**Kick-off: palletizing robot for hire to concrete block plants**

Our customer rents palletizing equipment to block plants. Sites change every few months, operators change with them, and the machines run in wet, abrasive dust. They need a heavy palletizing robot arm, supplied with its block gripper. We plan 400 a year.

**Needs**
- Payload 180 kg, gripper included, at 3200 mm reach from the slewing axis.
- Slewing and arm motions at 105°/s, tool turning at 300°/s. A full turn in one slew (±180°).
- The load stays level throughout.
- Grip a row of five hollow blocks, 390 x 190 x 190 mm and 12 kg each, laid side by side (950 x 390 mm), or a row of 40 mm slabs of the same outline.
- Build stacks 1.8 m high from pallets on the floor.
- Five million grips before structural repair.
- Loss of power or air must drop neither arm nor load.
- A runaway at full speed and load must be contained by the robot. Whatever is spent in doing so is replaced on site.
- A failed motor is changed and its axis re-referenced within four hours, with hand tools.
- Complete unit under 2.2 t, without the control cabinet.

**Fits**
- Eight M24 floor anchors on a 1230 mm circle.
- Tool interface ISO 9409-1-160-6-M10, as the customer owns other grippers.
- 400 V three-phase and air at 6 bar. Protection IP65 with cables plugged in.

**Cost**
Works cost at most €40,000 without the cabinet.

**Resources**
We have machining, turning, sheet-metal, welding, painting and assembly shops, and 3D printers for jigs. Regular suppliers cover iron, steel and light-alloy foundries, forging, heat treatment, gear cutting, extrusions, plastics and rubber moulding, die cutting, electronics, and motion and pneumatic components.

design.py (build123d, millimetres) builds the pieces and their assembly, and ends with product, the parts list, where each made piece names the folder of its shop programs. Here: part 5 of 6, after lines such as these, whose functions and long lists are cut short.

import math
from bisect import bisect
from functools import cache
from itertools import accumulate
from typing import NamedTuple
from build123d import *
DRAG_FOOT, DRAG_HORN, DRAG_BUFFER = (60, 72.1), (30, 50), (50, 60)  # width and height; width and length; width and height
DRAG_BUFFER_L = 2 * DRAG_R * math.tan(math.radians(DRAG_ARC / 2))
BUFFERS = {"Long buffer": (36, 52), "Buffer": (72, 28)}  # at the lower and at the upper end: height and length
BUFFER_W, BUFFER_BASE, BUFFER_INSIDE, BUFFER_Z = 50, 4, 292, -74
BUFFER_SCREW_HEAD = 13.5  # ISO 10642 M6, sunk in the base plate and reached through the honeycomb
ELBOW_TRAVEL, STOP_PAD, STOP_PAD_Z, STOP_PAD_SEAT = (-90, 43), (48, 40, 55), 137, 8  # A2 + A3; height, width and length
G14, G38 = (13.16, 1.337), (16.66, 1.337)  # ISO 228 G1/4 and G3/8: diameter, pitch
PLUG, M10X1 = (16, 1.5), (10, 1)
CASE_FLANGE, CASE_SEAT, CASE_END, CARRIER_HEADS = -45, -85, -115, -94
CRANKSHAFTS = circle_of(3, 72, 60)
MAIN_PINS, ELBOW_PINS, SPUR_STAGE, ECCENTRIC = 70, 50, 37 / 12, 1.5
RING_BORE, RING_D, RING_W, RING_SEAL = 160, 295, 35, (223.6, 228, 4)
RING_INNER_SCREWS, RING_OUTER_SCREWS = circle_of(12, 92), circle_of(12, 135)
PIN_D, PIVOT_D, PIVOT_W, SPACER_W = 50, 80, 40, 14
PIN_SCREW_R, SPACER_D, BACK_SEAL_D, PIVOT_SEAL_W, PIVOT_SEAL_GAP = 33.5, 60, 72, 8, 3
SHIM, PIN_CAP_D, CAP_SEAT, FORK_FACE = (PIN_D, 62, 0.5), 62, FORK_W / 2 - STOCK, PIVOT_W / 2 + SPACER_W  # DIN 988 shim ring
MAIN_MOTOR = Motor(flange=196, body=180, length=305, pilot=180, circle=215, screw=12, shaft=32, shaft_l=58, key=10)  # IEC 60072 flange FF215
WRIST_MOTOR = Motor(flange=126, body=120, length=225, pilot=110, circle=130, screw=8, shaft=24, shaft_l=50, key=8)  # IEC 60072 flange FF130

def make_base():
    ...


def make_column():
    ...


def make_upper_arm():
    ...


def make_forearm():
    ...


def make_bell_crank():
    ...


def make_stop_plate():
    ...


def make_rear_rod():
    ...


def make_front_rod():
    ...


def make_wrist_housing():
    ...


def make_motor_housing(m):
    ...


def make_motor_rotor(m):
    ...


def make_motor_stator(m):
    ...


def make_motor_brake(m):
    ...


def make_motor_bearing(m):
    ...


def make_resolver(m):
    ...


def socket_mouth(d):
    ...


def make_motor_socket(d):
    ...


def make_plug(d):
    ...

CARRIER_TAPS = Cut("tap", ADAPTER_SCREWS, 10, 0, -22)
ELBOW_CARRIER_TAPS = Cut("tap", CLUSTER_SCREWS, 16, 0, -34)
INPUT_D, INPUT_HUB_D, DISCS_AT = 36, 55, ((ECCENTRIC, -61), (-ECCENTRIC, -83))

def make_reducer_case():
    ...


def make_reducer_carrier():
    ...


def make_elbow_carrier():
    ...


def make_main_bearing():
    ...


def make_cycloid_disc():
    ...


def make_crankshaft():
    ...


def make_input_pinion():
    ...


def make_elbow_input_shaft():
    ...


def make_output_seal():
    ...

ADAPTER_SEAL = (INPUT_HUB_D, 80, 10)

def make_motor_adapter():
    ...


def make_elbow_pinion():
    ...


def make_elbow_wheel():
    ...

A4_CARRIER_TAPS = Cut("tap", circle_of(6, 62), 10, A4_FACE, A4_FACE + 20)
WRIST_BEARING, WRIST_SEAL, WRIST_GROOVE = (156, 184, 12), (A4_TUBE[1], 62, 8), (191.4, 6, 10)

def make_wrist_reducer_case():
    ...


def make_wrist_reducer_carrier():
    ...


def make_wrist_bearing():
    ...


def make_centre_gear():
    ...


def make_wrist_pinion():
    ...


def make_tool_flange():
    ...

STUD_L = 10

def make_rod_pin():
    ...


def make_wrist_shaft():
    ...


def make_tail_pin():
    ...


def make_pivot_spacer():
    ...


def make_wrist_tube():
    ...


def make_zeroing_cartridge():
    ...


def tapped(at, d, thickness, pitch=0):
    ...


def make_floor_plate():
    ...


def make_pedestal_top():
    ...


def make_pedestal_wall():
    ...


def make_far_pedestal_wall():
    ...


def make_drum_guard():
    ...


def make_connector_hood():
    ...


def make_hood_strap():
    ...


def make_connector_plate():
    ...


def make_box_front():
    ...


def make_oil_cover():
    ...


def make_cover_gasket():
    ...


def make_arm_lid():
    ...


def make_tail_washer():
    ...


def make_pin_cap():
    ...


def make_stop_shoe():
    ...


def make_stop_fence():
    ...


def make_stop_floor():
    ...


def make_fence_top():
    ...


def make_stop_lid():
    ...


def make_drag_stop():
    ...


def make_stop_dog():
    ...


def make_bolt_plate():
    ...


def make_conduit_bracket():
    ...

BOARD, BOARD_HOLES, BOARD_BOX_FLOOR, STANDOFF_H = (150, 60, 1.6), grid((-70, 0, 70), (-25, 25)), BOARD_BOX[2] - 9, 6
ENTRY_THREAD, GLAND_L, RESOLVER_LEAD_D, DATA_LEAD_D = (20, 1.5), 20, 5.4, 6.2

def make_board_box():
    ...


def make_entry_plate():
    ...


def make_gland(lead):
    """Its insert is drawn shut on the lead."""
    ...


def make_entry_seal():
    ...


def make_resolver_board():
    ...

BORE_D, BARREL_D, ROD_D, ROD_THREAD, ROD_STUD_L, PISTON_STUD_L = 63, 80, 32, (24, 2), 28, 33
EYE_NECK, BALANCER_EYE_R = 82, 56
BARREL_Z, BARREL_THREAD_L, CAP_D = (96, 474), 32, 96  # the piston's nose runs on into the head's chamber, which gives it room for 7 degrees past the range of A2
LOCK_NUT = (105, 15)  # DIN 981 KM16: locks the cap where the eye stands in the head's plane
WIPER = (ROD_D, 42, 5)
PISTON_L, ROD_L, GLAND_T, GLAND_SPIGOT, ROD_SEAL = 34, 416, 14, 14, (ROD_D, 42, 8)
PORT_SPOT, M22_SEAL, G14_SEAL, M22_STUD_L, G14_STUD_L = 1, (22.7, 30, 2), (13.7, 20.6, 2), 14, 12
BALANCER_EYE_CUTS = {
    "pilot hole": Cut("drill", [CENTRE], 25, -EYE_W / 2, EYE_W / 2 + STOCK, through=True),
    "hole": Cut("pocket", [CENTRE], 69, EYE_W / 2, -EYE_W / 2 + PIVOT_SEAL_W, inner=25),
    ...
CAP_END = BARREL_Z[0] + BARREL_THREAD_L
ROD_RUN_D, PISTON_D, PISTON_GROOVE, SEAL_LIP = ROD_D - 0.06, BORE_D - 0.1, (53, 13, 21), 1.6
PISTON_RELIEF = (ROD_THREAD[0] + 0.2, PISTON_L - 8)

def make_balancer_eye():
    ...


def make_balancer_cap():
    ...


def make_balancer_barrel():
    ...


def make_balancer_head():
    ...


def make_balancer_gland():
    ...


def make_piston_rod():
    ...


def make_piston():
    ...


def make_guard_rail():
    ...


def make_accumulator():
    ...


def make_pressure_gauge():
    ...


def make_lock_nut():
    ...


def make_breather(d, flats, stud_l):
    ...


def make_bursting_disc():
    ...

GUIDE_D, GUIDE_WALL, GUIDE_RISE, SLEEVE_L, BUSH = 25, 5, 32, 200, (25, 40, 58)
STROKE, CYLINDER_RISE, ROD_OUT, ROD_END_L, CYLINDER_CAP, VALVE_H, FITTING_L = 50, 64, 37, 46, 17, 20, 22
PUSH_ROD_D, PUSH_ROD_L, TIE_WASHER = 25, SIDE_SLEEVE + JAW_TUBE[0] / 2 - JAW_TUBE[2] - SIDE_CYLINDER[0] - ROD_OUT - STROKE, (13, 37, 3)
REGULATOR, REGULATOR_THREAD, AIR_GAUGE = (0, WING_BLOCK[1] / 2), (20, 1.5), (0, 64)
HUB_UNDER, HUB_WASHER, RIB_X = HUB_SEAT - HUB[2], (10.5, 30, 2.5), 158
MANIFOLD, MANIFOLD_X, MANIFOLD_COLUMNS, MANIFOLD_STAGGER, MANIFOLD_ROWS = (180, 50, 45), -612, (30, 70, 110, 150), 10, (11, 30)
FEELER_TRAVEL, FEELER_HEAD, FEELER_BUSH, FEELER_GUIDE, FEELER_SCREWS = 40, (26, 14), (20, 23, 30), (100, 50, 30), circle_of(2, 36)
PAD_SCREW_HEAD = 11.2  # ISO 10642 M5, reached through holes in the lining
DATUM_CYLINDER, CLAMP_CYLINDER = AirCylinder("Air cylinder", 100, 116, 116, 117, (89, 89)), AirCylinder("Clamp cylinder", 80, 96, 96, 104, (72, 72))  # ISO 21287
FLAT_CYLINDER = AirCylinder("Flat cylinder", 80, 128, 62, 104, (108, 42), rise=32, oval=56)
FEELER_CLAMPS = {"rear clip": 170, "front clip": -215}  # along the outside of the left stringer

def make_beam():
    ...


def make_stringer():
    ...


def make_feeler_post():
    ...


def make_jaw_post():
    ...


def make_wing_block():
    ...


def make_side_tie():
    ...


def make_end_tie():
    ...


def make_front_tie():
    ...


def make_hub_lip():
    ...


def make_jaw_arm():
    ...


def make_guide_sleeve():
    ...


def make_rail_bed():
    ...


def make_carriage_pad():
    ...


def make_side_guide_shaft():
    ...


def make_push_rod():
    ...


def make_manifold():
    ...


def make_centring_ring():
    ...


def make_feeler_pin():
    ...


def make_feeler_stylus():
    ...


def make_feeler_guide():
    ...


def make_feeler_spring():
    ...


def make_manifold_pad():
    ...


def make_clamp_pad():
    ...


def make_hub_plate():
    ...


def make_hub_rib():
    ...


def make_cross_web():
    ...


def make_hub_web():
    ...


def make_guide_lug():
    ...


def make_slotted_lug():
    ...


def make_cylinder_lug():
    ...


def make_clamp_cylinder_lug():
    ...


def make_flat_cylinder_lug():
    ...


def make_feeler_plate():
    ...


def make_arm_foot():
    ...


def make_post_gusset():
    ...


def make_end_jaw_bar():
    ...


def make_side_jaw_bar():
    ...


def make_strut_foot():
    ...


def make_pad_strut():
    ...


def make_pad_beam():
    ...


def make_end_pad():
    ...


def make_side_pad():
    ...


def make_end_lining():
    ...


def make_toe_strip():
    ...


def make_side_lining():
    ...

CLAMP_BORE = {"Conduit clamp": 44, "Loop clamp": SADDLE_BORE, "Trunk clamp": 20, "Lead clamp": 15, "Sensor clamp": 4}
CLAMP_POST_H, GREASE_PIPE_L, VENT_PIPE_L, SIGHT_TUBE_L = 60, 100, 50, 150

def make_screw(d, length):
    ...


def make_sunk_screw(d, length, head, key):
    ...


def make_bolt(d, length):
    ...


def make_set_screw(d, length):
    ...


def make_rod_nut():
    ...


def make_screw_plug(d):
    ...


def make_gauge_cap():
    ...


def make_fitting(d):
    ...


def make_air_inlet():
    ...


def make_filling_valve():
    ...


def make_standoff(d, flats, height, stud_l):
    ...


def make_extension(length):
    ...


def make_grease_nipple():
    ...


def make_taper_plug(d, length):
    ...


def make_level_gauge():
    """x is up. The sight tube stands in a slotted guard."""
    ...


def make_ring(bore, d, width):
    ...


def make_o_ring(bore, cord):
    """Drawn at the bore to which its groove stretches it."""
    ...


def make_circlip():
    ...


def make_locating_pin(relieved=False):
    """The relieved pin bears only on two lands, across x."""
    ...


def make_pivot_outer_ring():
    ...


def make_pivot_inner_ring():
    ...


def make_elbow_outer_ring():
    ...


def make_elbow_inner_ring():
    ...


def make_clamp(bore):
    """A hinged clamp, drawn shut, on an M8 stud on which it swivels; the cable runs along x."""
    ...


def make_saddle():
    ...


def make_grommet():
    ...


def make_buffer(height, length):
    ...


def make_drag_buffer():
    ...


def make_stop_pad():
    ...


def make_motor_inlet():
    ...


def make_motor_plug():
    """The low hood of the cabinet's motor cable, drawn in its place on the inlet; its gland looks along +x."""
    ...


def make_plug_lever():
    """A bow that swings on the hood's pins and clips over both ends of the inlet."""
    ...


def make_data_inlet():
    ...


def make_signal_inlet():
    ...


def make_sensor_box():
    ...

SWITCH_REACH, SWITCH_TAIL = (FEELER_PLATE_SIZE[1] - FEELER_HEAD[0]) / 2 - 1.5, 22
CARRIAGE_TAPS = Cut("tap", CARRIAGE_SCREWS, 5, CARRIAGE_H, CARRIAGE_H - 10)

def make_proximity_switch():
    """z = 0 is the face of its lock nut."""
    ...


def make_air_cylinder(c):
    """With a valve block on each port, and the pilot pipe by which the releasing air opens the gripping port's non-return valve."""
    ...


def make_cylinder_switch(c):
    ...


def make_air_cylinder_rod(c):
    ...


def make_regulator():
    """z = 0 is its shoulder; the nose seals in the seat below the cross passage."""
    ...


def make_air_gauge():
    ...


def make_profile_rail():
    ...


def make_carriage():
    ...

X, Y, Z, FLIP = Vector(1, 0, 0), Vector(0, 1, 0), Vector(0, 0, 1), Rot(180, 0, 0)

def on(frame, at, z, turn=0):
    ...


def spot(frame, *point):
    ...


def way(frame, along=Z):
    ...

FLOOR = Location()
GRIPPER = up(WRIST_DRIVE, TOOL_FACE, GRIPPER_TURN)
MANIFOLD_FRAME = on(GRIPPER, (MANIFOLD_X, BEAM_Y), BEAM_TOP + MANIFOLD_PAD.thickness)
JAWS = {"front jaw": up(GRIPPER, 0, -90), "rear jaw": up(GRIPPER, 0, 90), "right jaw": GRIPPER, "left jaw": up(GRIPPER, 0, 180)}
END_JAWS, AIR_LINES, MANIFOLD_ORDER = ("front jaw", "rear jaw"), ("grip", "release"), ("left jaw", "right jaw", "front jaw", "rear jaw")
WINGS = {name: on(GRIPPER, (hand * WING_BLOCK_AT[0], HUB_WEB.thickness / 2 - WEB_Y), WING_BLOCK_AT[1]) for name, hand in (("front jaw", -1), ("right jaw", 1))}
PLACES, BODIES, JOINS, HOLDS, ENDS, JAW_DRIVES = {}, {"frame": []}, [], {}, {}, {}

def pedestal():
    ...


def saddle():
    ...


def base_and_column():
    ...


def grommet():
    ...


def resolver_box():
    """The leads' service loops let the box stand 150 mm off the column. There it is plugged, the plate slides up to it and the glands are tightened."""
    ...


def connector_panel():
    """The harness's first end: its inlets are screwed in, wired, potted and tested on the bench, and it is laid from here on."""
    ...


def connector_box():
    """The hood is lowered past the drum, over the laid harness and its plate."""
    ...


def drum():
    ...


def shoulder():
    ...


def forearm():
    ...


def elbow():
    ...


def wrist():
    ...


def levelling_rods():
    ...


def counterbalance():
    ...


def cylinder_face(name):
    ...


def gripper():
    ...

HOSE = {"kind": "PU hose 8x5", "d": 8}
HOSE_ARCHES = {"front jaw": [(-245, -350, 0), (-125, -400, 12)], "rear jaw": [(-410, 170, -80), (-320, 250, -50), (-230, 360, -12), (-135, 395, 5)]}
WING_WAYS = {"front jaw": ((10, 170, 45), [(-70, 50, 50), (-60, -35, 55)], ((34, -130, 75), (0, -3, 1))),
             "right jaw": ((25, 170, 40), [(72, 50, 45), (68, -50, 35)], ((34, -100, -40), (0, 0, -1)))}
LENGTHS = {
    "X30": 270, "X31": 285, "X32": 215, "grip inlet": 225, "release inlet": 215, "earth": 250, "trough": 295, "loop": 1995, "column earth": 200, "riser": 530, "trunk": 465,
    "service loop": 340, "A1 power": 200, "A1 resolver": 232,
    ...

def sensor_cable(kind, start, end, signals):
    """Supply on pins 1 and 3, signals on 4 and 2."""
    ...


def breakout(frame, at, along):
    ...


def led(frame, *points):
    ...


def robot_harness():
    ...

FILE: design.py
def jaw_hoses(name):
    """A jaw's two hoses and its switch's lead, tied together from the manifold to its cylinder.

    The hoses of a clamping jaw go by way of its wing block, and those of an end jaw arch over the jaw's arm.
    """
    outlets, ports = [f"{name} {line}" for line in AIR_LINES], [f"{name} {port}" for port in ("cap side", "rod side")[::1 if name in END_JAWS else -1]]
    lead, x = (f"{name} input", f"{name} switch"), MANIFOLD_COLUMNS[MANIFOLD_ORDER.index(name)]
    holds = {"pair": breakout(MANIFOLD_FRAME, (x, -150, MANIFOLD_ROWS[1]), -Y), **{clip: hold for clip, hold in HOLDS.items() if clip.startswith(name)}}
    runs, hoses = [*([end, LENGTHS["outlet"], "pair"] for end in outlets), [lead[0], LENGTHS["input"], "pair"]], []
    tied = ["pair", *(item for clip in holds if "feed" in clip for item in (LENGTHS[clip], clip))]
    if name in WINGS:
        block, (behind, bypass, ahead) = WINGS[name], WING_WAYS[name]
        holds |= {"behind": breakout(block, behind, -Y), "ahead": breakout(block, *ahead)}
        hoses, outlets = [(end, f"{end} in") for end in outlets], [f"{end} out" for end in outlets]
        runs += [{"via": [*tied, LENGTHS[f"{name} wing"], "behind"], "cover": "ties"}, *(["behind", LENGTHS["wing inlet"], end] for _, end in hoses),
                 ["behind", LENGTHS[f"{name} bypass"], *led(block, *bypass), "ahead"], *([end, LENGTHS[end], "ahead"] for end in outlets)]
        tied = ["ahead"]
    if name in END_JAWS:
        *arch, fork = HOSE_ARCHES[name]
        holds["fork"] = breakout(GRIPPER, fork, X)
        tied += [LENGTHS[f"{name} arch"], *led(GRIPPER, *arch), "fork"]
    else:
        tied += [LENGTHS[name], name]
    hoses += zip(outlets, ports)
    runs += [{"via": tied, "cover": "ties"}, *([tied[-1], LENGTHS[end], end] for end in (*ports, lead[1]))]
    cables = [{**HOSE, "from": start, "to": end} for start, end in hoses] + [sensor_cable("4x0.14 cable", *lead, (f"{name} open", f"{name} shut"))]
    return {"name": f"{name.capitalize()} hoses", "ends": {end: ENDS[end] for pair in (*hoses, lead) for end in pair}, "holds": holds, "runs": runs, "cables": cables}


def feeler_lead():
    ends, clips = ("feeler input", "feeler switch"), [f"feeler {name}" for name in FEELER_CLAMPS]
    run = [ends[0], LENGTHS[ends[0]], clips[0], LENGTHS["feeler clips"], clips[1], LENGTHS[ends[1]], *led(GRIPPER, (-245, -275, -280), (-110, -230, -340)), ends[1]]
    return {"name": "Feeler lead", "ends": {end: ENDS[end] for end in ends}, "holds": {clip: HOLDS[clip] for clip in clips}, "runs": [run],
            "cables": [sensor_cable("4x0.14 cable", *ends, ("feeler down", "feeler lifted"))]}


def harnesses():
    return [robot_harness(), *map(jaw_hoses, JAWS), feeler_lead()]


# Parts list

IRON, CAST, STEEL, SHEET, SHAFT, ALLOY, LIGHT = "ductile iron", "aluminium A356", "mild steel S235", "steel DC01", "steel C45", "alloy steel 42CrMo4", "aluminium 6061-T6"
ORANGE, BLACK, BLUE, PALE, GREY, DARK = "#e2622b paint", "#1d1f22 paint", "#24488f paint", "#dcd8cb paint", "#8d9294 paint", "#4a4e51 paint"
MAIN_MOTOR_UNIT = "AC servomotor 5 kW 400 V, 28 N m and 18 A at standstill, 90 N m peak, 3850 rpm, with 24 V brake of 53 N m, resolver for 7 V of ratio 0.5, and shaft seal, IP65"
WRIST_MOTOR_UNIT = "AC servomotor 2.8 kW 400 V, 11 N m and 9 A at standstill, 30 N m peak, 4500 rpm, with 24 V brake, resolver for 7 V of ratio 0.5, and shaft seal, IP65"
REDUCER_UNIT = f"cycloidal reducer {MAIN_PINS * SPUR_STAGE:g}:1, 7000 N m, 17500 N m peak, with angular-contact main bearings for 29 kN m of tilt (58 at a stop), oil ways and input pinion"
ELBOW_REDUCER_UNIT = f"cycloidal reducer {ELBOW_PINS * SPUR_STAGE:g}:1, 7000 N m, 17500 N m peak, with main bearings, oil ways and input shaft"
WRIST_REDUCER_UNIT = "hollow-shaft cycloidal reducer 80.7:1, 980 N m, with output seal, drain screw, centre gear and pinion"
MOTOR_PLUG_UNIT = "heavy-duty cable plug 24B, low hood with side gland and locking clip, IP65"
PIVOT_UNIT, RING_UNIT = "sealed full-complement roller bearing 50 x 80 x 40", "bolted crossed roller bearing 160 x 295 x 35, static 173 kN, with a lip seal on each side, grease groove and holes"


def made(folder, material, finish, *threads):
    return {"folder": folder, "material": material, "finish": finish, **({"threads": list(threads)} if threads else {})}


def bought(name, finish, grams, *threads, material="steel", **more):
    return {"bought": name, "finish": finish, "material": material, "grams": grams, **({"threads": list(threads)} if threads else {}), **more}


def rubber(name, grams, *threads):
    return bought(name, "black rubber", grams, *threads, material="rubber NBR")


def standard(name, finish="blackened steel"):
    return {"bought": name, "finish": finish}


def thread(male, d, pitch, start, end, frame=FLOOR):
    return {"male": male, "d": d, "pitch": pitch, "from": spot(frame, 0, 0, start), "to": spot(frame, 0, 0, end)}


def taps(cuts, *names):
    return [t for name in names for t in cuts[name].threads()]


def absorber(size, rating, strength, form, grams, finish="aluminium"):
    return bought(f"single-use energy absorber {' x '.join(map(str, size))}, {rating}, of pre-crushed aluminium honeycomb {strength} MPa between steel plates, {form}",
                  finish, grams, material="aluminium")


def crush_buffer(name, rating, grams):
    height, length = BUFFERS[name]
    return absorber((height, BUFFER_W, length), rating, 50, "countersunk for M6", grams)


def gland(leads):
    return bought(f"split cable gland M20x1.5 with knurled cap and sealing ring, for {leads} mm, IP65", "black plastic", 12, thread(True, *ENTRY_THREAD, 0, -7), material="PA6")


def extension(length, grams):
    return bought(f"lubrication extension M10x1 x {length}, male taper and female", "zinc steel", grams, thread(True, *M10X1, 0, -7), thread(False, *M10X1, length, length - 9))


def cylinder_parts(c, grams, rod_grams):
    kind = "flat air cylinder with oval piston" if c.oval else "compact air cylinder ISO 21287"
    unit = f"{kind} {c.bore} x {STROKE}, {c.force()} N at 6 bar, with long rod end, piloted non-return valve, exhaust throttles and two-point piston switch"
    return {c.name: bought(unit, "aluminium", grams, *c.ports.threads(), material="aluminium"),
            f"{c.name} rod": bought(unit, "chrome", rod_grams, thread(True, 16, 1.5, ROD_OUT, ROD_OUT + ROD_END_L)), f"{c.name} switch": bought(unit, "black plastic", 8, material="PA6")}


def hinge(name, base, moves, frame, along=Z, **more):
    return {"name": name, "type": "hinge", "on": base, "moves": moves, "at": spot(frame), "axis": way(frame, along), **more}


def jaw_slide(name):
    return {"name": name, "type": "slide", "on": "flange", "moves": name, "at": spot(cylinder_face(name)), "axis": way(JAWS[name], -X), "range": [0, STROKE]}


def loop(first, second, frame):
    return {"between": [first, second], "at": spot(frame), "axis": [0, 1, 0]}


def geared(follows, drive, ratio, *between, **more):
    return {"follows": follows, "drive": drive, "ratio": ratio, "between": list(between), **more}


def cycloid_hinges(axis, link, carrier, along):
    """Three crankshafts turn in a reducer's carrier, and the two discs ride on their eccentrics."""
    shafts = [hinge(f"{axis} crankshaft {k}", link, f"{axis} crankshaft {k}", on(carrier, at, CASE_FLANGE), along) for k, at in enumerate(CRANKSHAFTS, 1)]
    first = on(carrier, CRANKSHAFTS[0], 0)
    return shafts + [hinge(f"{axis} disc {k}", f"{axis} crankshaft 1", f"{axis} disc {k}", on(first, (throw, 0), z), along) for k, (throw, z) in enumerate(DISCS_AT, 1)]


def cycloid_train(axis, joint, kind, copy, output, pins, shaft):
    """The input shaft turns the crankshafts, and each of their turns rolls the discs on by one pin of the case."""
    discs, cranks = ([f"{kind} {part}-{count * (copy - 1) + k + 1}" for k in range(count)] for part, count in (("cycloid disc", 2), ("crankshaft", 3)))
    return [*(geared(f"{axis} disc {k}", joint, pins if output == "carrier" else -pins, part, f"{kind} {output}-{copy}", unit=True) for k, part in enumerate(discs, 1)),
            *(geared(f"{axis} crankshaft {k}", f"{axis} disc 1", -1, part, discs[0], unit=True) for k, part in enumerate(cranks, 1)),
            geared(shaft, f"{axis} crankshaft 1", -SPUR_STAGE, f"{kind} input-{copy}", cranks[0], unit=True)]


def servo(joint, kind, copy, rated, peak, speed, **more):
    return {"joint": joint, "by": [f"{kind} motor stator-{copy}", f"{kind} motor rotor-{copy}"], "rated": rated, "peak": peak, "speed": speed, "brake": True, **more}


def placed(name, piece):
    return [place * piece for place in PLACES[name]]


if __name__ == "__main__":
    # A crane holds each link until both rods are pinned. The counterbalance goes on empty and is charged last.
    order = [*pedestal(), *base_and_column(), *shoulder(), *forearm(), *elbow(), *wrist(), *levelling_rods(), *counterbalance(), *gripper(), *connector_panel(),
             grommet(), *resolver_box(), *saddle(), *drum(), *connector_box()]
    assembly = Compound(children=[
        *placed("Floor plate", make_floor_plate()),  # Floor plate
        *placed("Pedestal wall", make_pedestal_wall()),  # Pedestal wall
        *placed("Far pedestal wall", make_far_pedestal_wall()),  # Far pedestal wall
        *placed("Pedestal top", make_pedestal_top()),  # Pedestal top
        *placed("Base", make_base()),  # Base
        *placed("Column", make_column()),  # Column
        *placed("Upper arm", make_upper_arm()),  # Upper arm
        *placed("Forearm", make_forearm()),  # Forearm
        *placed("Bell crank", make_bell_crank()),  # Bell crank
        *placed("Rear rod", make_rear_rod()),  # Rear rod
        *placed("Front rod", make_front_rod()),  # Front rod
        *placed("Wrist housing", make_wrist_housing()),  # Wrist housing
        *placed("Tool flange", make_tool_flange()),  # Tool flange
        *placed("Motor adapter", make_motor_adapter()),  # Motor adapter
        *placed("Oil cover", make_oil_cover()),  # Oil cover
        *placed("Cover gasket", make_cover_gasket()),  # Cover gasket
        *placed("Arm lid", make_arm_lid()),  # Arm lid
        *placed("Stop plate", make_stop_plate()),  # Stop plate
        *placed("Stop shoe", make_stop_shoe()),  # Stop shoe
        *placed("Stop floor", make_stop_floor()),  # Stop floor
        *placed("Stop fence", make_stop_fence()),  # Stop fence
        *placed("Fence top", make_fence_top()),  # Fence top
        *placed("Stop lid", make_stop_lid()),  # Stop lid
        *placed("Drag stop", make_drag_stop()),  # Drag stop
        *placed("Stop dog", make_stop_dog()),  # Stop dog
        *placed("Bolt plate", make_bolt_plate()),  # Bolt plate
        *placed("Elbow pinion", make_elbow_pinion()),  # Elbow pinion
        *placed("Elbow wheel", make_elbow_wheel()),  # Elbow wheel
        *placed("Rod pin", make_rod_pin()),  # Rod pin
        *placed("Wrist shaft", make_wrist_shaft()),  # Wrist shaft
        *placed("Tail pin", make_tail_pin()),  # Tail pin
        *placed("Tail washer", make_tail_washer()),  # Tail washer
        *placed("Pin cap", make_pin_cap()),  # Pin cap
        *placed("Pivot spacer", make_pivot_spacer()),  # Pivot spacer
        *placed("Wrist tube", make_wrist_tube()),  # Wrist tube
        *placed("Zeroing cartridge", make_zeroing_cartridge()),  # Zeroing cartridge
        *placed("Drum guard", make_drum_guard()),  # Drum guard
        *placed("Connector hood", make_connector_hood()),  # Connector hood
        *placed("Box front", make_box_front()),  # Box front
        *placed("Hood strap", make_hood_strap()),  # Hood strap
        *placed("Connector plate", make_connector_plate()),  # Connector plate
        *placed("Conduit bracket", make_conduit_bracket()),  # Conduit bracket
        *placed("Board box", make_board_box()),  # Board box
        *placed("Entry plate", make_entry_plate()),  # Entry plate
        *placed("Entry seal", make_entry_seal()),  # Entry seal
        *placed("Resolver board", make_resolver_board()),  # Resolver board
        *placed("Balancer eye", make_balancer_eye()),  # Balancer eye
        *placed("Balancer cap", make_balancer_cap()),  # Balancer cap
        *placed("Balancer barrel", make_balancer_barrel()),  # Balancer barrel
        *placed("Balancer head", make_balancer_head()),  # Balancer head
        *placed("Balancer gland", make_balancer_gland()),  # Balancer gland
        *placed("Piston rod", make_piston_rod()),  # Piston rod
        *placed("Piston", make_piston()),  # Piston
        *placed("Guard rail", make_guard_rail()),  # Guard rail
        *placed("Beam", make_beam()),  # Beam
        *placed("Stringer", make_stringer()),  # Stringer
        *placed("Hub web", make_hub_web()),  # Hub web
        *placed("Cross web", make_cross_web()),  # Cross web
        *placed("Hub rib", make_hub_rib()),  # Hub rib
        *placed("Manifold pad", make_manifold_pad()),  # Manifold pad
        *placed("Clamp pad", make_clamp_pad()),  # Clamp pad
        *placed("Hub plate", make_hub_plate()),  # Hub plate
        *placed("Hub lip", make_hub_lip()),  # Hub lip
        *placed("Wing block", make_wing_block()),  # Wing block
        *placed("Guide lug", make_guide_lug()),  # Guide lug
        *placed("Slotted lug", make_slotted_lug()),  # Slotted lug
        *placed("Cylinder lug", make_cylinder_lug()),  # Cylinder lug
        *placed("Clamp cylinder lug", make_clamp_cylinder_lug()),  # Clamp cylinder lug
        *placed("Flat cylinder lug", make_flat_cylinder_lug()),  # Flat cylinder lug
        *placed("Feeler post", make_feeler_post()),  # Feeler post
        *placed("Feeler plate", make_feeler_plate()),  # Feeler plate
        *placed("Feeler pin", make_feeler_pin()),  # Feeler pin
        *placed("Feeler stylus", make_feeler_stylus()),  # Feeler stylus
        *placed("Feeler guide", make_feeler_guide()),  # Feeler guide
        *placed("Feeler spring", make_feeler_spring()),  # Feeler spring
        *placed("Guide sleeve", make_guide_sleeve()),  # Guide sleeve
        *placed("Jaw arm", make_jaw_arm()),  # Jaw arm
        *placed("Jaw post", make_jaw_post()),  # Jaw post
        *placed("End tie", make_end_tie()),  # End tie
        *placed("Front tie", make_front_tie()),  # Front tie
        *placed("Side tie", make_side_tie()),  # Side tie
        *placed("Arm foot", make_arm_foot()),  # Arm foot
        *placed("Post gusset", make_post_gusset()),  # Post gusset
        *placed("Rail bed", make_rail_bed()),  # Rail bed
        *placed("Carriage pad", make_carriage_pad()),  # Carriage pad
        *placed("End jaw bar", make_end_jaw_bar()),  # End jaw bar
        *placed("End pad", make_end_pad()),  # End pad
        *placed("End lining", make_end_lining()),  # End lining
        *placed("Side guide shaft", make_side_guide_shaft()),  # Side guide shaft
        *placed("Side jaw bar", make_side_jaw_bar()),  # Side jaw bar
        *placed("Strut foot", make_strut_foot()),  # Strut foot
        *placed("Pad strut", make_pad_strut()),  # Pad strut
        *placed("Pad beam", make_pad_beam()),  # Pad beam
        *placed("Side pad", make_side_pad()),  # Side pad
        *placed("Side lining", make_side_lining()),  # Side lining
        *placed("Toe strip", make_toe_strip()),  # Toe strip
        *placed("Push rod", make_push_rod()),  # Push rod
        *placed("Manifold", make_manifold()),  # Manifold
        *placed("Centring ring", make_centring_ring()),  # Centring ring
        *placed("Main motor housing", make_motor_housing(MAIN_MOTOR)),  # Main motor housing
        *placed("Main motor stator", make_motor_stator(MAIN_MOTOR)),  # Main motor stator
        *placed("Main motor rotor", make_motor_rotor(MAIN_MOTOR)),  # Main motor rotor
        *placed("Main motor brake", make_motor_brake(MAIN_MOTOR)),  # Main motor brake
        *placed("Main motor resolver", make_resolver(MAIN_MOTOR)),  # Main motor resolver
        *placed("Main motor bearing", make_motor_bearing(MAIN_MOTOR)),  # Main motor bearing
        *placed("Main motor socket M40", make_motor_socket(40)),  # Main motor socket M40
        *placed("Main motor socket M23", make_motor_socket(23)),  # Main motor socket M23
        *placed("Wrist motor housing", make_motor_housing(WRIST_MOTOR)),  # Wrist motor housing
        *placed("Wrist motor stator", make_motor_stator(WRIST_MOTOR)),  # Wrist motor stator
        *placed("Wrist motor rotor", make_motor_rotor(WRIST_MOTOR)),  # Wrist motor rotor
        *placed("Wrist motor brake", make_motor_brake(WRIST_MOTOR)),  # Wrist motor brake
        *placed("Wrist motor resolver", make_resolver(WRIST_MOTOR)),  # Wrist motor resolver
        *placed("Wrist motor bearing", make_motor_bearing(WRIST_MOTOR)),  # Wrist motor bearing
        *placed("Wrist motor socket M23", make_motor_socket(23)),  # Wrist motor socket M23
        *placed("Reducer case", make_reducer_case()),  # Reducer case
        *placed("Reducer carrier", make_reducer_carrier()),  # Reducer carrier
        *placed("Reducer bearing", make_main_bearing()),  # Reducer bearing
        *placed("Reducer cycloid disc", make_cycloid_disc()),  # Reducer cycloid disc
        *placed("Reducer crankshaft", make_crankshaft()),  # Reducer crankshaft
        *placed("Reducer input", make_input_pinion()),  # Reducer input
        *placed("Reducer seal", make_output_seal()),  # Reducer seal
        *placed("Elbow reducer case", make_reducer_case()),  # Elbow reducer case
        *placed("Elbow reducer carrier", make_elbow_carrier()),  # Elbow reducer carrier
        *placed("Elbow reducer bearing", make_main_bearing()),  # Elbow reducer bearing
        *placed("Elbow reducer cycloid disc", make_cycloid_disc()),  # Elbow reducer cycloid disc
        *placed("Elbow reducer crankshaft", make_crankshaft()),  # Elbow reducer crankshaft
        *placed("Elbow reducer input", make_elbow_input_shaft()),  # Elbow reducer input
        *placed("Elbow reducer seal", make_output_seal()),  # Elbow reducer seal
        *placed("Wrist reducer case", make_wrist_reducer_case()),  # Wrist reducer case
        *placed("Wrist reducer carrier", make_wrist_reducer_carrier()),  # Wrist reducer carrier
        *placed("Wrist reducer bearing", make_wrist_bearing()),  # Wrist reducer bearing
        *placed("Wrist reducer centre gear", make_centre_gear()),  # Wrist reducer centre gear
        *placed("Wrist reducer pinion", make_wrist_pinion()),  # Wrist reducer pinion
        *placed("Elbow outer ring", make_elbow_outer_ring()),  # Elbow outer ring
        *placed("Elbow inner ring", make_elbow_inner_ring()),  # Elbow inner ring
        *placed("Elbow ring seal", make_ring(*RING_SEAL)),  # Elbow ring seal
        *placed("Pivot outer ring", make_pivot_outer_ring()),  # Pivot outer ring
        *placed("Pivot inner ring", make_pivot_inner_ring()),  # Pivot inner ring
        *placed("Circlip", make_circlip()),  # Circlip
        *placed("Shim", make_ring(*SHIM)),  # Shim
        *placed("O-ring 24", make_o_ring(24, 2)),  # O-ring 24
        *placed("O-ring 104", make_o_ring(104, 3)),  # O-ring 104
        *placed("O-ring 135", make_o_ring(135, 4)),  # O-ring 135
        *placed("O-ring 174", make_o_ring(174, 3)),  # O-ring 174
        *placed("O-ring 190", make_o_ring(WRIST_GROOVE[0], 3)),  # O-ring 190
        *placed("O-ring 260", make_o_ring(260, 4)),  # O-ring 260
        *placed("O-ring 325", make_o_ring(325, 4)),  # O-ring 325
        *placed("O-ring 430", make_o_ring(433.6, 4)),  # O-ring 430
        *placed("Input seal", make_ring(*ADAPTER_SEAL)),  # Input seal
        *placed("Wrist seal", make_ring(*WRIST_SEAL)),  # Wrist seal
        *placed("Pivot seal", make_ring(SPACER_D, PIVOT_D, PIVOT_SEAL_W)),  # Pivot seal
        *placed("Pivot back seal", make_ring(SPACER_D, BACK_SEAL_D, PIVOT_SEAL_W)),  # Pivot back seal

        *placed("Wiper", make_ring(ROD_D - SEAL_LIP, *WIPER[1:])),  # Wiper
        *placed("Rod seal", make_ring(ROD_D - SEAL_LIP, *ROD_SEAL[1:])),  # Rod seal
        *placed("Piston seal", make_ring(PISTON_GROOVE[0], BORE_D + SEAL_LIP, 8)),  # Piston seal
        *placed("Accumulator seal", make_ring(*M22_SEAL)),  # Accumulator seal
        *placed("Port seal", make_ring(*G14_SEAL)),  # Port seal
        *placed("Accumulator", make_accumulator()),  # Accumulator
        *placed("Pressure gauge", make_pressure_gauge()),  # Pressure gauge
        *placed("Filling valve", make_filling_valve()),  # Filling valve
        *placed("Bursting disc", make_bursting_disc()),  # Bursting disc
        *placed("Breather", make_breather(5, 8, 4)),  # Breather
        *placed("Lock nut", make_lock_nut()),  # Lock nut
        *placed("Oil plug", make_screw_plug(PLUG[0])),  # Oil plug
        *placed("Gauge cap", make_gauge_cap()),  # Gauge cap
        *placed("Drain plug", make_taper_plug(G38[0], 10)),  # Drain plug
        *placed("Level gauge", make_level_gauge()),  # Level gauge
        *placed("Vent pipe", make_extension(VENT_PIPE_L)),  # Vent pipe
        *placed("Gear breather", make_breather(M10X1[0], 13, 7)),  # Gear breather
        *placed("Vent plug", make_taper_plug(M10X1[0], 8)),  # Vent plug
        *placed("Grease pipe", make_extension(GREASE_PIPE_L)),  # Grease pipe
        *placed("Grease nipple", make_grease_nipple()),  # Grease nipple
        *placed("Buffer", make_buffer(*BUFFERS["Buffer"])),  # Buffer
        *placed("Long buffer", make_buffer(*BUFFERS["Long buffer"])),  # Long buffer
        *placed("Drag buffer", make_drag_buffer()),  # Drag buffer
        *placed("Stop pad", make_stop_pad()),  # Stop pad
        *placed("Grommet", make_grommet()),  # Grommet
        *placed("Resolver gland", make_gland(RESOLVER_LEAD_D)),  # Resolver gland
        *placed("Data gland", make_gland(DATA_LEAD_D)),  # Data gland
        *placed("Conduit clamp", make_clamp(CLAMP_BORE["Conduit clamp"])),  # Conduit clamp
        *placed("Loop clamp", make_clamp(CLAMP_BORE["Loop clamp"])),  # Loop clamp
        *placed("Trunk clamp", make_clamp(CLAMP_BORE["Trunk clamp"])),  # Trunk clamp
        *placed("Lead clamp", make_clamp(CLAMP_BORE["Lead clamp"])),  # Lead clamp
        *placed("Sensor clamp", make_clamp(CLAMP_BORE["Sensor clamp"])),  # Sensor clamp
        *placed("Saddle", make_saddle()),  # Saddle
        *placed("Clamp post", make_standoff(8, 19, CLAMP_POST_H, STUD_L)),  # Clamp post
        *placed("Standoff", make_standoff(3, 5.5, STANDOFF_H, 5)),  # Standoff
        *placed("Cable plug M40", make_plug(40)),  # Cable plug M40
        *placed("Cable plug M23", make_plug(23)),  # Cable plug M23
        *placed("Motor inlet", make_motor_inlet()),  # Motor inlet
        *placed("Motor plug", make_motor_plug()),  # Motor plug
        *placed("Plug lever", make_plug_lever()),  # Plug lever
        *placed("Data inlet", make_data_inlet()),  # Data inlet
        *placed("Signal inlet", make_signal_inlet()),  # Signal inlet
        *placed("Sensor box", make_sensor_box()),  # Sensor box
        *placed("Proximity switch", make_proximity_switch()),  # Proximity switch
        *placed("Air inlet", make_air_inlet()),  # Air inlet
        *placed("Air cylinder", make_air_cylinder(DATUM_CYLINDER)),  # Air cylinder
        *placed("Air cylinder rod", make_air_cylinder_rod(DATUM_CYLINDER)),  # Air cylinder rod
        *placed("Air cylinder switch", make_cylinder_switch(DATUM_CYLINDER)),  # Air cylinder switch
        *placed("Clamp cylinder", make_air_cylinder(CLAMP_CYLINDER)),  # Clamp cylinder
        *placed("Clamp cylinder rod", make_air_cylinder_rod(CLAMP_CYLINDER)),  # Clamp cylinder rod
        *placed("Clamp cylinder switch", make_cylinder_switch(CLAMP_CYLINDER)),  # Clamp cylinder switch
        *placed("Flat cylinder", make_air_cylinder(FLAT_CYLINDER)),  # Flat cylinder
        *placed("Flat cylinder rod", make_air_cylinder_rod(FLAT_CYLINDER)),  # Flat cylinder rod
        *placed("Flat cylinder switch", make_cylinder_switch(FLAT_CYLINDER)),  # Flat cylinder switch
        *placed("Regulator", make_regulator()),  # Regulator
        *placed("Air gauge", make_air_gauge()),  # Air gauge
        *placed("Manifold fitting", make_fitting(G14[0])),  # Manifold fitting
        *placed("Cylinder fitting", make_fitting(G38[0])),  # Cylinder fitting
        *placed("Profile rail", make_profile_rail()),  # Profile rail
        *placed("Carriage", make_carriage()),  # Carriage
        *placed("Guide bush", make_ring(BUSH[0] + 0.02, BUSH[1] + 0.05, BUSH[2])),  # Guide bush
        *placed("Feeler bush", make_ring(*FEELER_BUSH)),  # Feeler bush
        *placed("Hub washer", make_ring(*HUB_WASHER)),  # Hub washer
        *placed("Tie washer", make_ring(*TIE_WASHER)),  # Tie washer
        *placed("Rod nut", make_rod_nut()),  # Rod nut
        *placed("Set screw M6x8", make_set_screw(6, 8)),  # Set screw M6x8
        *placed("Set screw M6x10", make_set_screw(6, 10)),  # Set screw M6x10
        *placed("Dowel 10x20", make_ring(0, 10, 20)),  # Dowel 10x20
        *placed("Dowel 12x30", make_ring(0, 12, 30)),  # Dowel 12x30
        *placed("Locating pin", make_locating_pin()),  # Locating pin
        *placed("Diamond pin", make_locating_pin(relieved=True)),  # Diamond pin
        *placed("Bolt M10x16", make_bolt(10, 16)),  # Bolt M10x16
        *placed("Bolt M12x16", make_bolt(12, 16)),  # Bolt M12x16
        *placed("Bolt M12x25", make_bolt(12, 25)),  # Bolt M12x25
        *placed("Bolt M24x55", make_bolt(24, 55)),  # Bolt M24x55
        *placed("Screw M3x5", make_screw(3, 5)),  # Screw M3x5
        *placed("Screw M4x10", make_screw(4, 10)),  # Screw M4x10
        *placed("Screw M4x16", make_screw(4, 16)),  # Screw M4x16
        *placed("Screw M4x25", make_screw(4, 25)),  # Screw M4x25
        *placed("Screw M5x12", make_screw(5, 12)),  # Screw M5x12
        *placed("Screw M5x16", make_screw(5, 16)),  # Screw M5x16
        *placed("Screw M5x20", make_screw(5, 20)),  # Screw M5x20
        *placed("Pad screw", make_sunk_screw(5, 20, PAD_SCREW_HEAD, 3)),  # Pad screw
        *placed("Buffer screw", make_sunk_screw(6, 16, BUFFER_SCREW_HEAD, 4)),  # Buffer screw
        *placed("Screw M5x60", make_screw(5, 60)),  # Screw M5x60
        *placed("Screw M6x10", make_screw(6, 10)),  # Screw M6x10
        *placed("Screw M6x12", make_screw(6, 12)),  # Screw M6x12
        *placed("Screw M6x16", make_screw(6, 16)),  # Screw M6x16
        *placed("Screw M6x20", make_screw(6, 20)),  # Screw M6x20
        *placed("Screw M6x40", make_screw(6, 40)),  # Screw M6x40
        *placed("Screw M6x55", make_screw(6, 55)),  # Screw M6x55
        *placed("Screw M8x12", make_screw(8, 12)),  # Screw M8x12
        *placed("Screw M8x20", make_screw(8, 20)),  # Screw M8x20
        *placed("Screw M8x25", make_screw(8, 25)),  # Screw M8x25
        *placed("Screw M8x30", make_screw(8, 30)),  # Screw M8x30
        *placed("Screw M8x110", make_screw(8, 110)),  # Screw M8x110
        *placed("Screw M10x25", make_screw(10, 25)),  # Screw M10x25
        *placed("Screw M10x30", make_screw(10, 30)),  # Screw M10x30
        *placed("Screw M10x40", make_screw(10, 40)),  # Screw M10x40
        *placed("Screw M10x45", make_screw(10, 45)),  # Screw M10x45
        *placed("Screw M10x55", make_screw(10, 55)),  # Screw M10x55
        *placed("Screw M10x90", make_screw(10, 90)),  # Screw M10x90
        *placed("Screw M12x30", make_screw(12, 30)),  # Screw M12x30
        *placed("Screw M12x55", make_screw(12, 55)),  # Screw M12x55
        *placed("Screw M12x70", make_screw(12, 70)),  # Screw M12x70
        *placed("Screw M16x55", make_screw(16, 55)),  # Screw M16x55
        *placed("Screw M16x70", make_screw(16, 70)),  # Screw M16x70
        *placed("Screw M16x90", make_screw(16, 90)),  # Screw M16x90
        *placed("Screw M16x120", make_screw(16, 120)),  # Screw M16x120
    ])
    product = {
        "name": "Four-axis palletizing robot with block gripper",
        "yearly": 400,
        "pieces": {
            "Floor plate": made("floor_plate", STEEL, PALE),
            "Pedestal wall": made("pedestal_wall", STEEL, PALE),
            "Far pedestal wall": made("far_pedestal_wall", STEEL, PALE),
            "Pedestal top": made("pedestal_top", STEEL, PALE),
            "Base": made("base", IRON, ORANGE),
            "Column": made("column", CAST, ORANGE),
            "Upper arm": made("upper_arm", CAST, ORANGE),
            "Forearm": made("forearm", CAST, BLACK),
            "Bell crank": made("bell_crank", CAST, ORANGE),
            "Rear rod": made("rear_rod", CAST, ORANGE),
            "Front rod": made("front_rod", CAST, ORANGE),
            "Wrist housing": made("wrist_housing", CAST, ORANGE),
            "Tool flange": made("tool_flange", SHAFT, ORANGE),
            "Motor adapter": made("motor_adapter", LIGHT, ORANGE),
            "Oil cover": made("oil_cover", STEEL, ORANGE),
            "Cover gasket": made("cover_gasket", "rubber NBR", "black rubber"),
            "Arm lid": made("arm_lid", SHEET, ORANGE),
            "Stop plate": made("stop_plate", IRON, ORANGE),
            "Stop shoe": made("stop_shoe", "structural steel S355", "zinc steel"),
            "Stop floor": made("stop_floor", "structural steel S355", "zinc steel"),
            "Stop fence": made("stop_fence", "structural steel S355", "zinc steel"),
            "Fence top": made("fence_top", "structural steel S355", "zinc steel"),
            "Stop lid": made("stop_lid", "structural steel S355", "zinc steel"),
            "Drag stop": made("drag_stop", SHAFT, "zinc steel"),
            "Stop dog": made("stop_dog", SHAFT, "zinc steel"),
            "Bolt plate": made("bolt_plate", SHEET, "zinc steel"),
            "Elbow pinion": made("elbow_pinion", "case-hardening steel 16MnCr5", "steel"),
            "Elbow wheel": made("elbow_wheel", "case-hardening steel 16MnCr5", "steel"),
            "Rod pin": made("rod_pin", ALLOY, ORANGE),
            "Wrist shaft": made("wrist_shaft", ALLOY, ORANGE),
            "Tail pin": made("tail_pin", ALLOY, "blackened steel"),
            "Tail washer": made("tail_washer", STEEL, "blackened steel"),
            "Pin cap": made("pin_cap", "structural steel S355", "zinc steel"),
            "Pivot spacer": made("pivot_spacer", SHAFT, "blackened steel"),
            "Wrist tube": made("wrist_tube", "structural steel S355", "blackened steel"),
            "Zeroing cartridge": made("zeroing_cartridge", "stainless steel 303", "steel"),
            "Drum guard": made("drum_guard", SHEET, BLACK),
            "Connector hood": made("connector_hood", SHEET, BLACK),
            "Box front": made("box_front", STEEL, BLACK),
            "Hood strap": made("hood_strap", SHEET, BLACK),
            "Connector plate": made("connector_plate", STEEL, BLACK),
            "Conduit bracket": made("conduit_bracket", STEEL, BLACK),
            "Board box": made("board_box", LIGHT, GREY),
            "Entry plate": made("entry_plate", LIGHT, BLACK),
            "Entry seal": made("entry_seal", "rubber NBR", "black rubber"),
            "Resolver board": made("resolver_board", "FR4", "green plastic"),
            "Balancer eye": made("balancer_eye", "structural steel S355", BLACK, *taps(BALANCER_EYE_CUTS, "thread")),
            "Balancer cap": made("balancer_cap", SHAFT, BLACK, thread(True, *ROD_THREAD, EYE_NECK - 4, EYE_NECK - ROD_STUD_L), thread(False, BARREL_D, 2, CAP_END, BARREL_Z[0] + 5)),
            "Balancer barrel": made("balancer_barrel", "structural steel S355", BLACK, thread(True, BARREL_D, 2, CAP_END + LOCK_NUT[1] + 4, BARREL_Z[0] + 5)),
            "Balancer head": made("balancer_head", "structural steel S355", BLACK),
            "Balancer gland": made("balancer_gland", "phosphor bronze", "bronze"),
            "Piston rod": made("piston_rod", SHAFT, "chrome", thread(True, *ROD_THREAD, -4, -PISTON_STUD_L), thread(True, *ROD_THREAD, ROD_L + 4, ROD_L + ROD_STUD_L)),
            "Piston": made("piston", "cast iron", "steel", thread(False, *ROD_THREAD, PISTON_RELIEF[1], 0)),
            "Guard rail": made("guard_rail", STEEL, GREY),
            "Beam": made("beam", LIGHT, BLUE),
            "Stringer": made("stringer", LIGHT, BLUE),
            "Hub web": made("hub_web", LIGHT, BLUE),
            "Cross web": made("cross_web", LIGHT, BLUE),
            "Hub rib": made("hub_rib", LIGHT, PALE),
            "Manifold pad": made("manifold_pad", LIGHT, BLUE),
            "Clamp pad": made("clamp_pad", LIGHT, BLUE),
            "Hub plate": made("hub_plate", LIGHT, PALE),
            "Hub lip": made("hub_lip", LIGHT, BLUE),
            "Wing block": made("wing_block", LIGHT, PALE),
            "Guide lug": made("guide_lug", LIGHT, BLUE),
            "Slotted lug": made("slotted_lug", LIGHT, BLUE),
            "Cylinder lug": made("cylinder_lug", LIGHT, BLUE),
            "Clamp cylinder lug": made("clamp_cylinder_lug", LIGHT, BLUE),
            "Flat cylinder lug": made("flat_cylinder_lug", LIGHT, BLUE),
            "Feeler post": made("feeler_post", LIGHT, BLUE),
            "Feeler plate": made("feeler_plate", LIGHT, GREY),
            "Feeler pin": made("feeler_pin", "stainless steel 303", "steel"),
            "Feeler stylus": made("feeler_stylus", "stainless steel 303", "steel"),
            "Feeler guide": made("feeler_guide", LIGHT, "aluminium"),
            "Feeler spring": made("feeler_spring", "stainless steel 304", "steel"),
            "Guide sleeve": made("guide_sleeve", LIGHT, BLUE),
            "Jaw arm": made("jaw_arm", LIGHT, BLUE),
            "Jaw post": made("jaw_post", LIGHT, BLUE),
            "End tie": made("end_tie", LIGHT, BLUE),
            "Front tie": made("front_tie", LIGHT, BLUE),
            "Side tie": made("side_tie", LIGHT, BLUE),
            "Arm foot": made("arm_foot", LIGHT, BLUE),
            "Post gusset": made("post_gusset", LIGHT, BLUE),
            "Rail bed": made("rail_bed", LIGHT, BLUE),
            "Carriage pad": made("carriage_pad", LIGHT, BLUE),
            "End jaw bar": made("end_jaw_bar", LIGHT, BLUE),
            "End pad": made("end_pad", LIGHT, "aluminium"),
            "End lining": made("end_lining", "rubber NR", "#6f7268 rubber"),
            "Side guide shaft": made("side_guide_shaft", "hardened shaft steel", "steel"),
            "Side jaw bar": made("side_jaw_bar", LIGHT, BLUE),
            "Strut foot": made("strut_foot", LIGHT, "aluminium"),
            "Pad strut": made("pad_strut", LIGHT, "aluminium"),
            "Pad beam": made("pad_beam", LIGHT, "aluminium"),
            "Side pad": made("side_pad", LIGHT, "aluminium"),
            "Side lining": made("side_lining", "rubber NR", "#6f7268 rubber"),
            "Toe strip": made("toe_strip", "rubber NR", "#6f7268 rubber"),
            "Push rod": made("push_rod", LIGHT, "aluminium"),
            "Manifold": made("manifold", LIGHT, "aluminium"),
            "Centring ring": made("centring_ring", LIGHT, PALE),
            "Main motor housing": bought(MAIN_MOTOR_UNIT, BLACK, 9000),
            "Main motor stator": bought(MAIN_MOTOR_UNIT, "copper", 9500),
            "Main motor rotor": bought(MAIN_MOTOR_UNIT, "steel", 5800),
            "Main motor brake": bought(MAIN_MOTOR_UNIT, "steel", 2900),
            "Main motor resolver": bought(MAIN_MOTOR_UNIT, "steel", 450),
            "Main motor bearing": bought(MAIN_MOTOR_UNIT, "steel", 330),
            "Main motor socket M40": bought(MAIN_MOTOR_UNIT, "zinc steel", 240, thread(True, 40, 1.5, 0, -10, socket_mouth(40))),
            "Main motor socket M23": bought(MAIN_MOTOR_UNIT, "zinc steel", 80, thread(True, 23, 1, 0, -10, socket_mouth(23))),
            "Wrist motor housing": bought(WRIST_MOTOR_UNIT, BLACK, 3500),
            "Wrist motor stator": bought(WRIST_MOTOR_UNIT, "copper", 3600),
            "Wrist motor rotor": bought(WRIST_MOTOR_UNIT, "steel", 2200),
            "Wrist motor brake": bought(WRIST_MOTOR_UNIT, "steel", 1000),
            "Wrist motor resolver": bought(WRIST_MOTOR_UNIT, "steel", 250),
            "Wrist motor bearing": bought(WRIST_MOTOR_UNIT, "steel", 150),
            "Wrist motor socket M23": bought(WRIST_MOTOR_UNIT, "zinc steel", 80, thread(True, 23, 1, 0, -10, socket_mouth(23))),
            "Reducer case": bought(REDUCER_UNIT, ORANGE, 44000),
            "Reducer carrier": bought(REDUCER_UNIT, "steel", 40000, *CARRIER_TAPS.threads()),
            "Reducer bearing": bought(REDUCER_UNIT, "steel", 3200),
            "Reducer cycloid disc": bought(REDUCER_UNIT, "steel", 8000),
            "Reducer crankshaft": bought(REDUCER_UNIT, "steel", 1700),
            "Reducer input": bought(REDUCER_UNIT, "steel", 1700),
            "Reducer seal": rubber(REDUCER_UNIT, 400),
            "Elbow reducer case": bought(ELBOW_REDUCER_UNIT, ORANGE, 44000),
            "Elbow reducer carrier": bought(ELBOW_REDUCER_UNIT, BLACK, 40000, *ELBOW_CARRIER_TAPS.threads()),
            "Elbow reducer bearing": bought(ELBOW_REDUCER_UNIT, "steel", 3200),
            "Elbow reducer cycloid disc": bought(ELBOW_REDUCER_UNIT, "steel", 8000),
            "Elbow reducer crankshaft": bought(ELBOW_REDUCER_UNIT, "steel", 1700),
            "Elbow reducer input": bought(ELBOW_REDUCER_UNIT, "steel", 1700),
            "Elbow reducer seal": rubber(ELBOW_REDUCER_UNIT, 400),
            "Wrist reducer case": bought(WRIST_REDUCER_UNIT, ORANGE, 11500),
            "Wrist reducer carrier": bought(WRIST_REDUCER_UNIT, "steel", 8500, *A4_CARRIER_TAPS.threads()),
            "Wrist reducer bearing": bought(WRIST_REDUCER_UNIT, "steel", 550),
            "Wrist reducer centre gear": bought(WRIST_REDUCER_UNIT, "steel", 2600),
            "Wrist reducer pinion": bought(WRIST_REDUCER_UNIT, "steel", 400),
            "Elbow outer ring": bought(RING_UNIT, "steel", 6000),
            "Elbow inner ring": bought(RING_UNIT, "steel", 5400, *tapped(RING_INNER_SCREWS, 10, RING_W).threads()),
            "Elbow ring seal": rubber(RING_UNIT, 8),
            "Pivot outer ring": bought(PIVOT_UNIT, "steel", 320),
            "Pivot inner ring": bought(PIVOT_UNIT, "steel", 440),
            "Circlip": bought("bore circlip DIN 472 80 x 2.5, groove 83.5 x 2.65", "blackened spring steel", 24, material="spring steel"),
            "Shim": bought("shim ring DIN 988 50 x 62, 0.3 to 0.7 thick to suit", "steel", 4),
            "O-ring 24": rubber("O-ring 24 x 2 NBR", 0.3),
            "O-ring 104": rubber("O-ring 104 x 3 NBR", 3),
            "O-ring 135": rubber("O-ring 135 x 4 NBR", 7),
            "O-ring 174": rubber("O-ring 174 x 3 NBR", 5),
            "O-ring 190": rubber("O-ring 190 x 3 NBR", 5),
            "O-ring 260": rubber("O-ring 260 x 4 NBR", 13),
            "O-ring 325": rubber("O-ring 325 x 4 NBR", 16),
            "O-ring 430": rubber("O-ring 430 x 4 NBR", 22),
            "Input seal": bought("radial shaft seal 55 x 80 x 10 FKM, with a short lip for 1 bar", "black rubber", 45, material="rubber FKM"),
            "Wrist seal": rubber("radial shaft seal 45 x 62 x 8 NBR", 20),
            "Pivot seal": rubber("radial shaft seal 60 x 80 x 8 NBR", 30),
            "Pivot back seal": rubber("radial shaft seal 60 x 72 x 8 NBR", 18),
            "Wiper": rubber("press-in rod wiper 32 x 42 x 5", 10),
            "Rod seal": rubber("hydraulic rod seal 32 x 42 x 8", 6),
            "Piston seal": rubber("hydraulic piston seal 63 x 53 x 8", 9),
            "Accumulator seal": bought("self-centring bonded seal M22, 22.7 x 30 x 2, steel and NBR", "zinc steel", 4),
            "Port seal": bought("self-centring bonded seal G1/4, 13.7 x 20.6 x 2, steel and NBR", "zinc steel", 3),
            "Accumulator": bought("bladder accumulator 4 l, 330 bar, nitrogen, port M22x1.5", BLACK, 11000, thread(True, 22, 1.5, 0, M22_STUD_L)),
            "Pressure gauge": bought("back entry pressure gauge 63, 250 bar, G1/4 with sealing shoulder", "steel", 200, thread(True, *G14, 0, -G14_STUD_L)),
            "Filling valve": bought("non-return filling valve with shut-off, G1/4, 400 bar", "zinc steel", 70, thread(True, *G14, 0, -G14_STUD_L)),
            "Bursting disc": bought("bursting disc plug G1/4, 210 bar", "zinc steel", 45, thread(True, *G14, 0, -G14_STUD_L)),
            "Breather": bought("sintered bronze breather filter M5, 10 micron", "bronze", 3, thread(True, 5, 0.8, 0, -4), material="bronze"),
            "Lock nut": bought("slotted lock nut DIN 981 KM16, M80x2", "blackened steel", 400, thread(False, BARREL_D, 2, 0, LOCK_NUT[1])),
            "Oil plug": bought("magnetic screw plug M16x1.5 with seal", "zinc steel", 22, thread(True, *PLUG, 0, -9)),
            "Gauge cap": bought("push-in hole plug 12, polyethylene", "light grey plastic", 2, material="LDPE"),
            "Drain plug": bought("taper plug DIN 906 R3/8, precoated with sealant", "zinc steel", 14, thread(True, *G38, 0, -10)),
            "Level gauge": bought("oil level gauge with swivel elbow R3/8, guarded sight tube 150 and vented filler cap", "brass", 260, thread(True, *G38, 0, -10), material="brass"),
            "Vent pipe": extension(VENT_PIPE_L, 43),
            "Gear breather": bought("gearbox breather with sintered filter, M10x1 taper", "bronze", 14, thread(True, *M10X1, 0, -7), material="bronze"),
            "Vent plug": bought("taper plug DIN 906 M10x1, precoated with sealant", "zinc steel", 4, thread(True, *M10X1, 0, -8)),
            "Grease pipe": extension(GREASE_PIPE_L, 87),
            "Grease nipple": bought("grease nipple DIN 71412 A M10x1", "zinc steel", 6, thread(True, *M10X1, 0, -5.5)),
            "Buffer": crush_buffer("Buffer", "2600 J at 172 kN over 15 mm", 220),
            "Long buffer": crush_buffer("Long buffer", "2600 J at 82 kN over 32 mm", 140),
            "Drag buffer": absorber((*DRAG_BUFFER, round(DRAG_BUFFER_L)), "5800 J at 78 kN over 75 mm", 26, "with mitred ends", 260),
            "Stop pad": absorber(STOP_PAD, "2500 J at 86 kN over 29 mm", 50, "in a polyurethane skin, counterbored for M8", 190, "#ddd6c2 rubber"),
            "Grommet": rubber("split cable grommet 84 x 40 x 26", 60),
            "Resolver gland": gland("5 to 6"),
            "Data gland": gland("6 to 7"),
            "Conduit clamp": bought("hinged cable clamp 44 with swivel stud M8", "black plastic", 98, thread(True, 8, 1.25, 0, -STUD_L), material="PA6"),
            "Loop clamp": bought("hinged cable clamp 36 with swivel stud M8", "black plastic", 82, thread(True, 8, 1.25, 0, -STUD_L), material="PA6"),
            "Trunk clamp": bought("hinged cable clamp 20 with swivel stud M8", "black plastic", 50, thread(True, 8, 1.25, 0, -STUD_L), material="PA6"),
            "Lead clamp": bought("hinged cable clamp 15 with swivel stud M8", "black plastic", 40, thread(True, 8, 1.25, 0, -STUD_L), material="PA6"),
            "Sensor clamp": bought("hinged cable clamp 4 with swivel stud M8", "black plastic", 22, thread(True, 8, 1.25, 0, -STUD_L), material="PA6"),
            "Saddle": bought("two-hole saddle clamp 36", "zinc steel", 55),
            "Clamp post": bought("hexagon standoff M8 x 60, male-female", "zinc steel", 140, thread(True, 8, 1.25, 0, -STUD_L), thread(False, 8, 1.25, CLAMP_POST_H, CLAMP_POST_H - 13)),
            "Standoff": bought("hexagon standoff M3 x 6, male-female", "brass", 1, thread(True, 3, 0.5, 0, -5), thread(False, 3, 0.5, STANDOFF_H, 1), material="brass"),
            "Cable plug M40": bought("circular cable plug M40, IP67", "zinc steel", 330, thread(False, 40, 1.5, -10, 0)),
            "Cable plug M23": bought("circular cable plug M23, IP67", "zinc steel", 110, thread(False, 23, 1, -10, 0)),
            "Motor inlet": bought("heavy-duty panel connector 24B, six modules of 4 contacts 40 A 830 V, potted back shell, IP65", DARK, 380, material="aluminium"),
            "Motor plug": bought(MOTOR_PLUG_UNIT, DARK, 420, material="aluminium"),
            "Plug lever": bought(MOTOR_PLUG_UNIT, "zinc steel", 100),
            "Data inlet": bought("circular panel connector M23, thread M20x1.5, potted, IP67", "zinc steel", 60, thread(True, 20, 1.5, 0, -12)),
            "Signal inlet": bought("circular panel connector M12, thread M16x1.5, potted, IP67", "zinc steel", 25, thread(True, 16, 1.5, 0, -12)),
            "Sensor box": bought("IO-Link input box 24 V, M8 ports of two inputs each, IP67", "light grey plastic", 180, material="PA6"),
            "Proximity switch": bought("inductive proximity switch M12x1, 24 V, range 4 mm, with lock nut and lead", "zinc steel", 35, thread(True, 12, 1, 0, -SWITCH_REACH), material="brass"),
            "Air inlet": bought("bulkhead push-in fitting 8, M16x1.5", "zinc steel", 35, thread(True, 16, 1.5, 0, -8), material="brass"),
            **cylinder_parts(DATUM_CYLINDER, 2050, 780),
            **cylinder_parts(CLAMP_CYLINDER, 1250, 620),
            **cylinder_parts(FLAT_CYLINDER, 1200, 620),
            "Regulator": bought("cartridge air regulator M20x1.5, 0.5 to 8 bar, relieving, with return-flow check, seals and locking knob", "light grey plastic", 70,
                                thread(True, *REGULATOR_THREAD, 0, -11), material="brass"),
            "Air gauge": bought("back entry pressure gauge 40, 10 bar, G1/4 with sealing ring", "black plastic", 60, thread(True, *G14, 0, -8), material="brass"),
            "Manifold fitting": bought("push-in fitting 8, G1/4", "zinc steel", 20, thread(True, *G14, 0, -8), material="brass"),
            "Cylinder fitting": bought("push-in fitting 8, G3/8", "zinc steel", 28, thread(True, *G38, 0, -8), material="brass"),
            "Profile rail": bought("wide profile rail 21, 37 x 11 x 270", "steel", 810),
            "Carriage": bought("sealed flange carriage for wide profile rail 21, 7.2 kN, static 13.7 kN", "steel", 230, *CARRIAGE_TAPS.threads()),
            "Guide bush": bought("self-aligning ball bushing 25 x 40 x 58, static 7.3 kN, with press-in wiper rings", "steel", 130),
            "Feeler bush": bought("PTFE-lined plain bush 20 x 23 x 30", "bronze", 22, material="bronze"),
            "Hub washer": bought("hardened washer ISO 7093 10.5 x 30 x 2.5, 300 HV", "zinc steel", 12),
            "Tie washer": bought("hardened washer ISO 7093 13 x 37 x 3, 300 HV", "zinc steel", 22),
            "Rod nut": standard("ISO4035 M16x1.5", "zinc steel"),
            "Set screw M6x8": standard("ISO4026 M6x8"),
            "Set screw M6x10": standard("ISO4026 M6x10"),
            "Dowel 10x20": standard("ISO2338 10x20", "steel"),
            "Dowel 12x30": standard("ISO2338 12x30", "steel"),
            "Locating pin": bought("locating pin DIN 6321 B 20, round", "steel", 52),
            "Diamond pin": bought("locating pin DIN 6321 C 20, relieved", "steel", 38),
            "Bolt M10x16": standard("ISO4017 M10x16", "zinc steel"),
            "Bolt M12x16": standard("ISO4017 M12x16", "zinc steel"),
            "Bolt M12x25": standard("ISO4017 M12x25", "zinc steel"),
            "Bolt M24x55": standard("ISO4017 M24x55", "zinc steel"),
            "Screw M3x5": standard("ISO4762 M3x5"),
            "Screw M4x10": standard("ISO4762 M4x10"),
            "Screw M4x16": standard("ISO4762 M4x16"),
            "Screw M4x25": standard("ISO4762 M4x25"),
            "Screw M5x12": standard("ISO4762 M5x12", "zinc steel"),
            "Screw M5x16": standard("ISO4762 M5x16"),
            "Screw M5x20": standard("ISO4762 M5x20"),
            "Pad screw": standard("ISO10642 M5x20"),
            "Buffer screw": standard("ISO10642 M6x16"),
            "Screw M5x60": standard("ISO4762 M5x60"),
            "Screw M6x10": standard("ISO4762 M6x10"),
            "Screw M6x12": standard("ISO4762 M6x12"),
            "Screw M6x16": standard("ISO4762 M6x16"),
            "Screw M6x20": standard("ISO4762 M6x20"),
            "Screw M6x40": standard("ISO4762 M6x40"),
            "Screw M6x55": standard("ISO4762 M6x55"),
            "Screw M8x12": standard("ISO4762 M8x12"),
            "Screw M8x20": standard("ISO4762 M8x20"),
            "Screw M8x25": standard("ISO4762 M8x25"),
            "Screw M8x30": standard("ISO4762 M8x30"),
            "Screw M8x110": standard("ISO4762 M8x110"),
            "Screw M10x25": standard("ISO4762 M10x25"),
            "Screw M10x30": standard("ISO4762 M10x30"),
            "Screw M10x40": standard("ISO4762 M10x40"),
            "Screw M10x45": standard("ISO4762 M10x45"),
            "Screw M10x55": standard("ISO4762 M10x55"),
            "Screw M10x90": standard("ISO4762 M10x90"),
            "Screw M12x30": standard("ISO4762 M12x30"),
            "Screw M12x55": standard("ISO4762 M12x55"),
            "Screw M12x70": standard("ISO4762 M12x70"),
            "Screw M16x55": standard("ISO4762 M16x55", ORANGE),
            "Screw M16x70": standard("ISO4762 M16x70", ORANGE),
            "Screw M16x90": standard("ISO4762 M16x90", ORANGE),
            "Screw M16x120": standard("ISO4762 M16x120"),
        },
        "bodies": BODIES,
        "joins": JOINS,
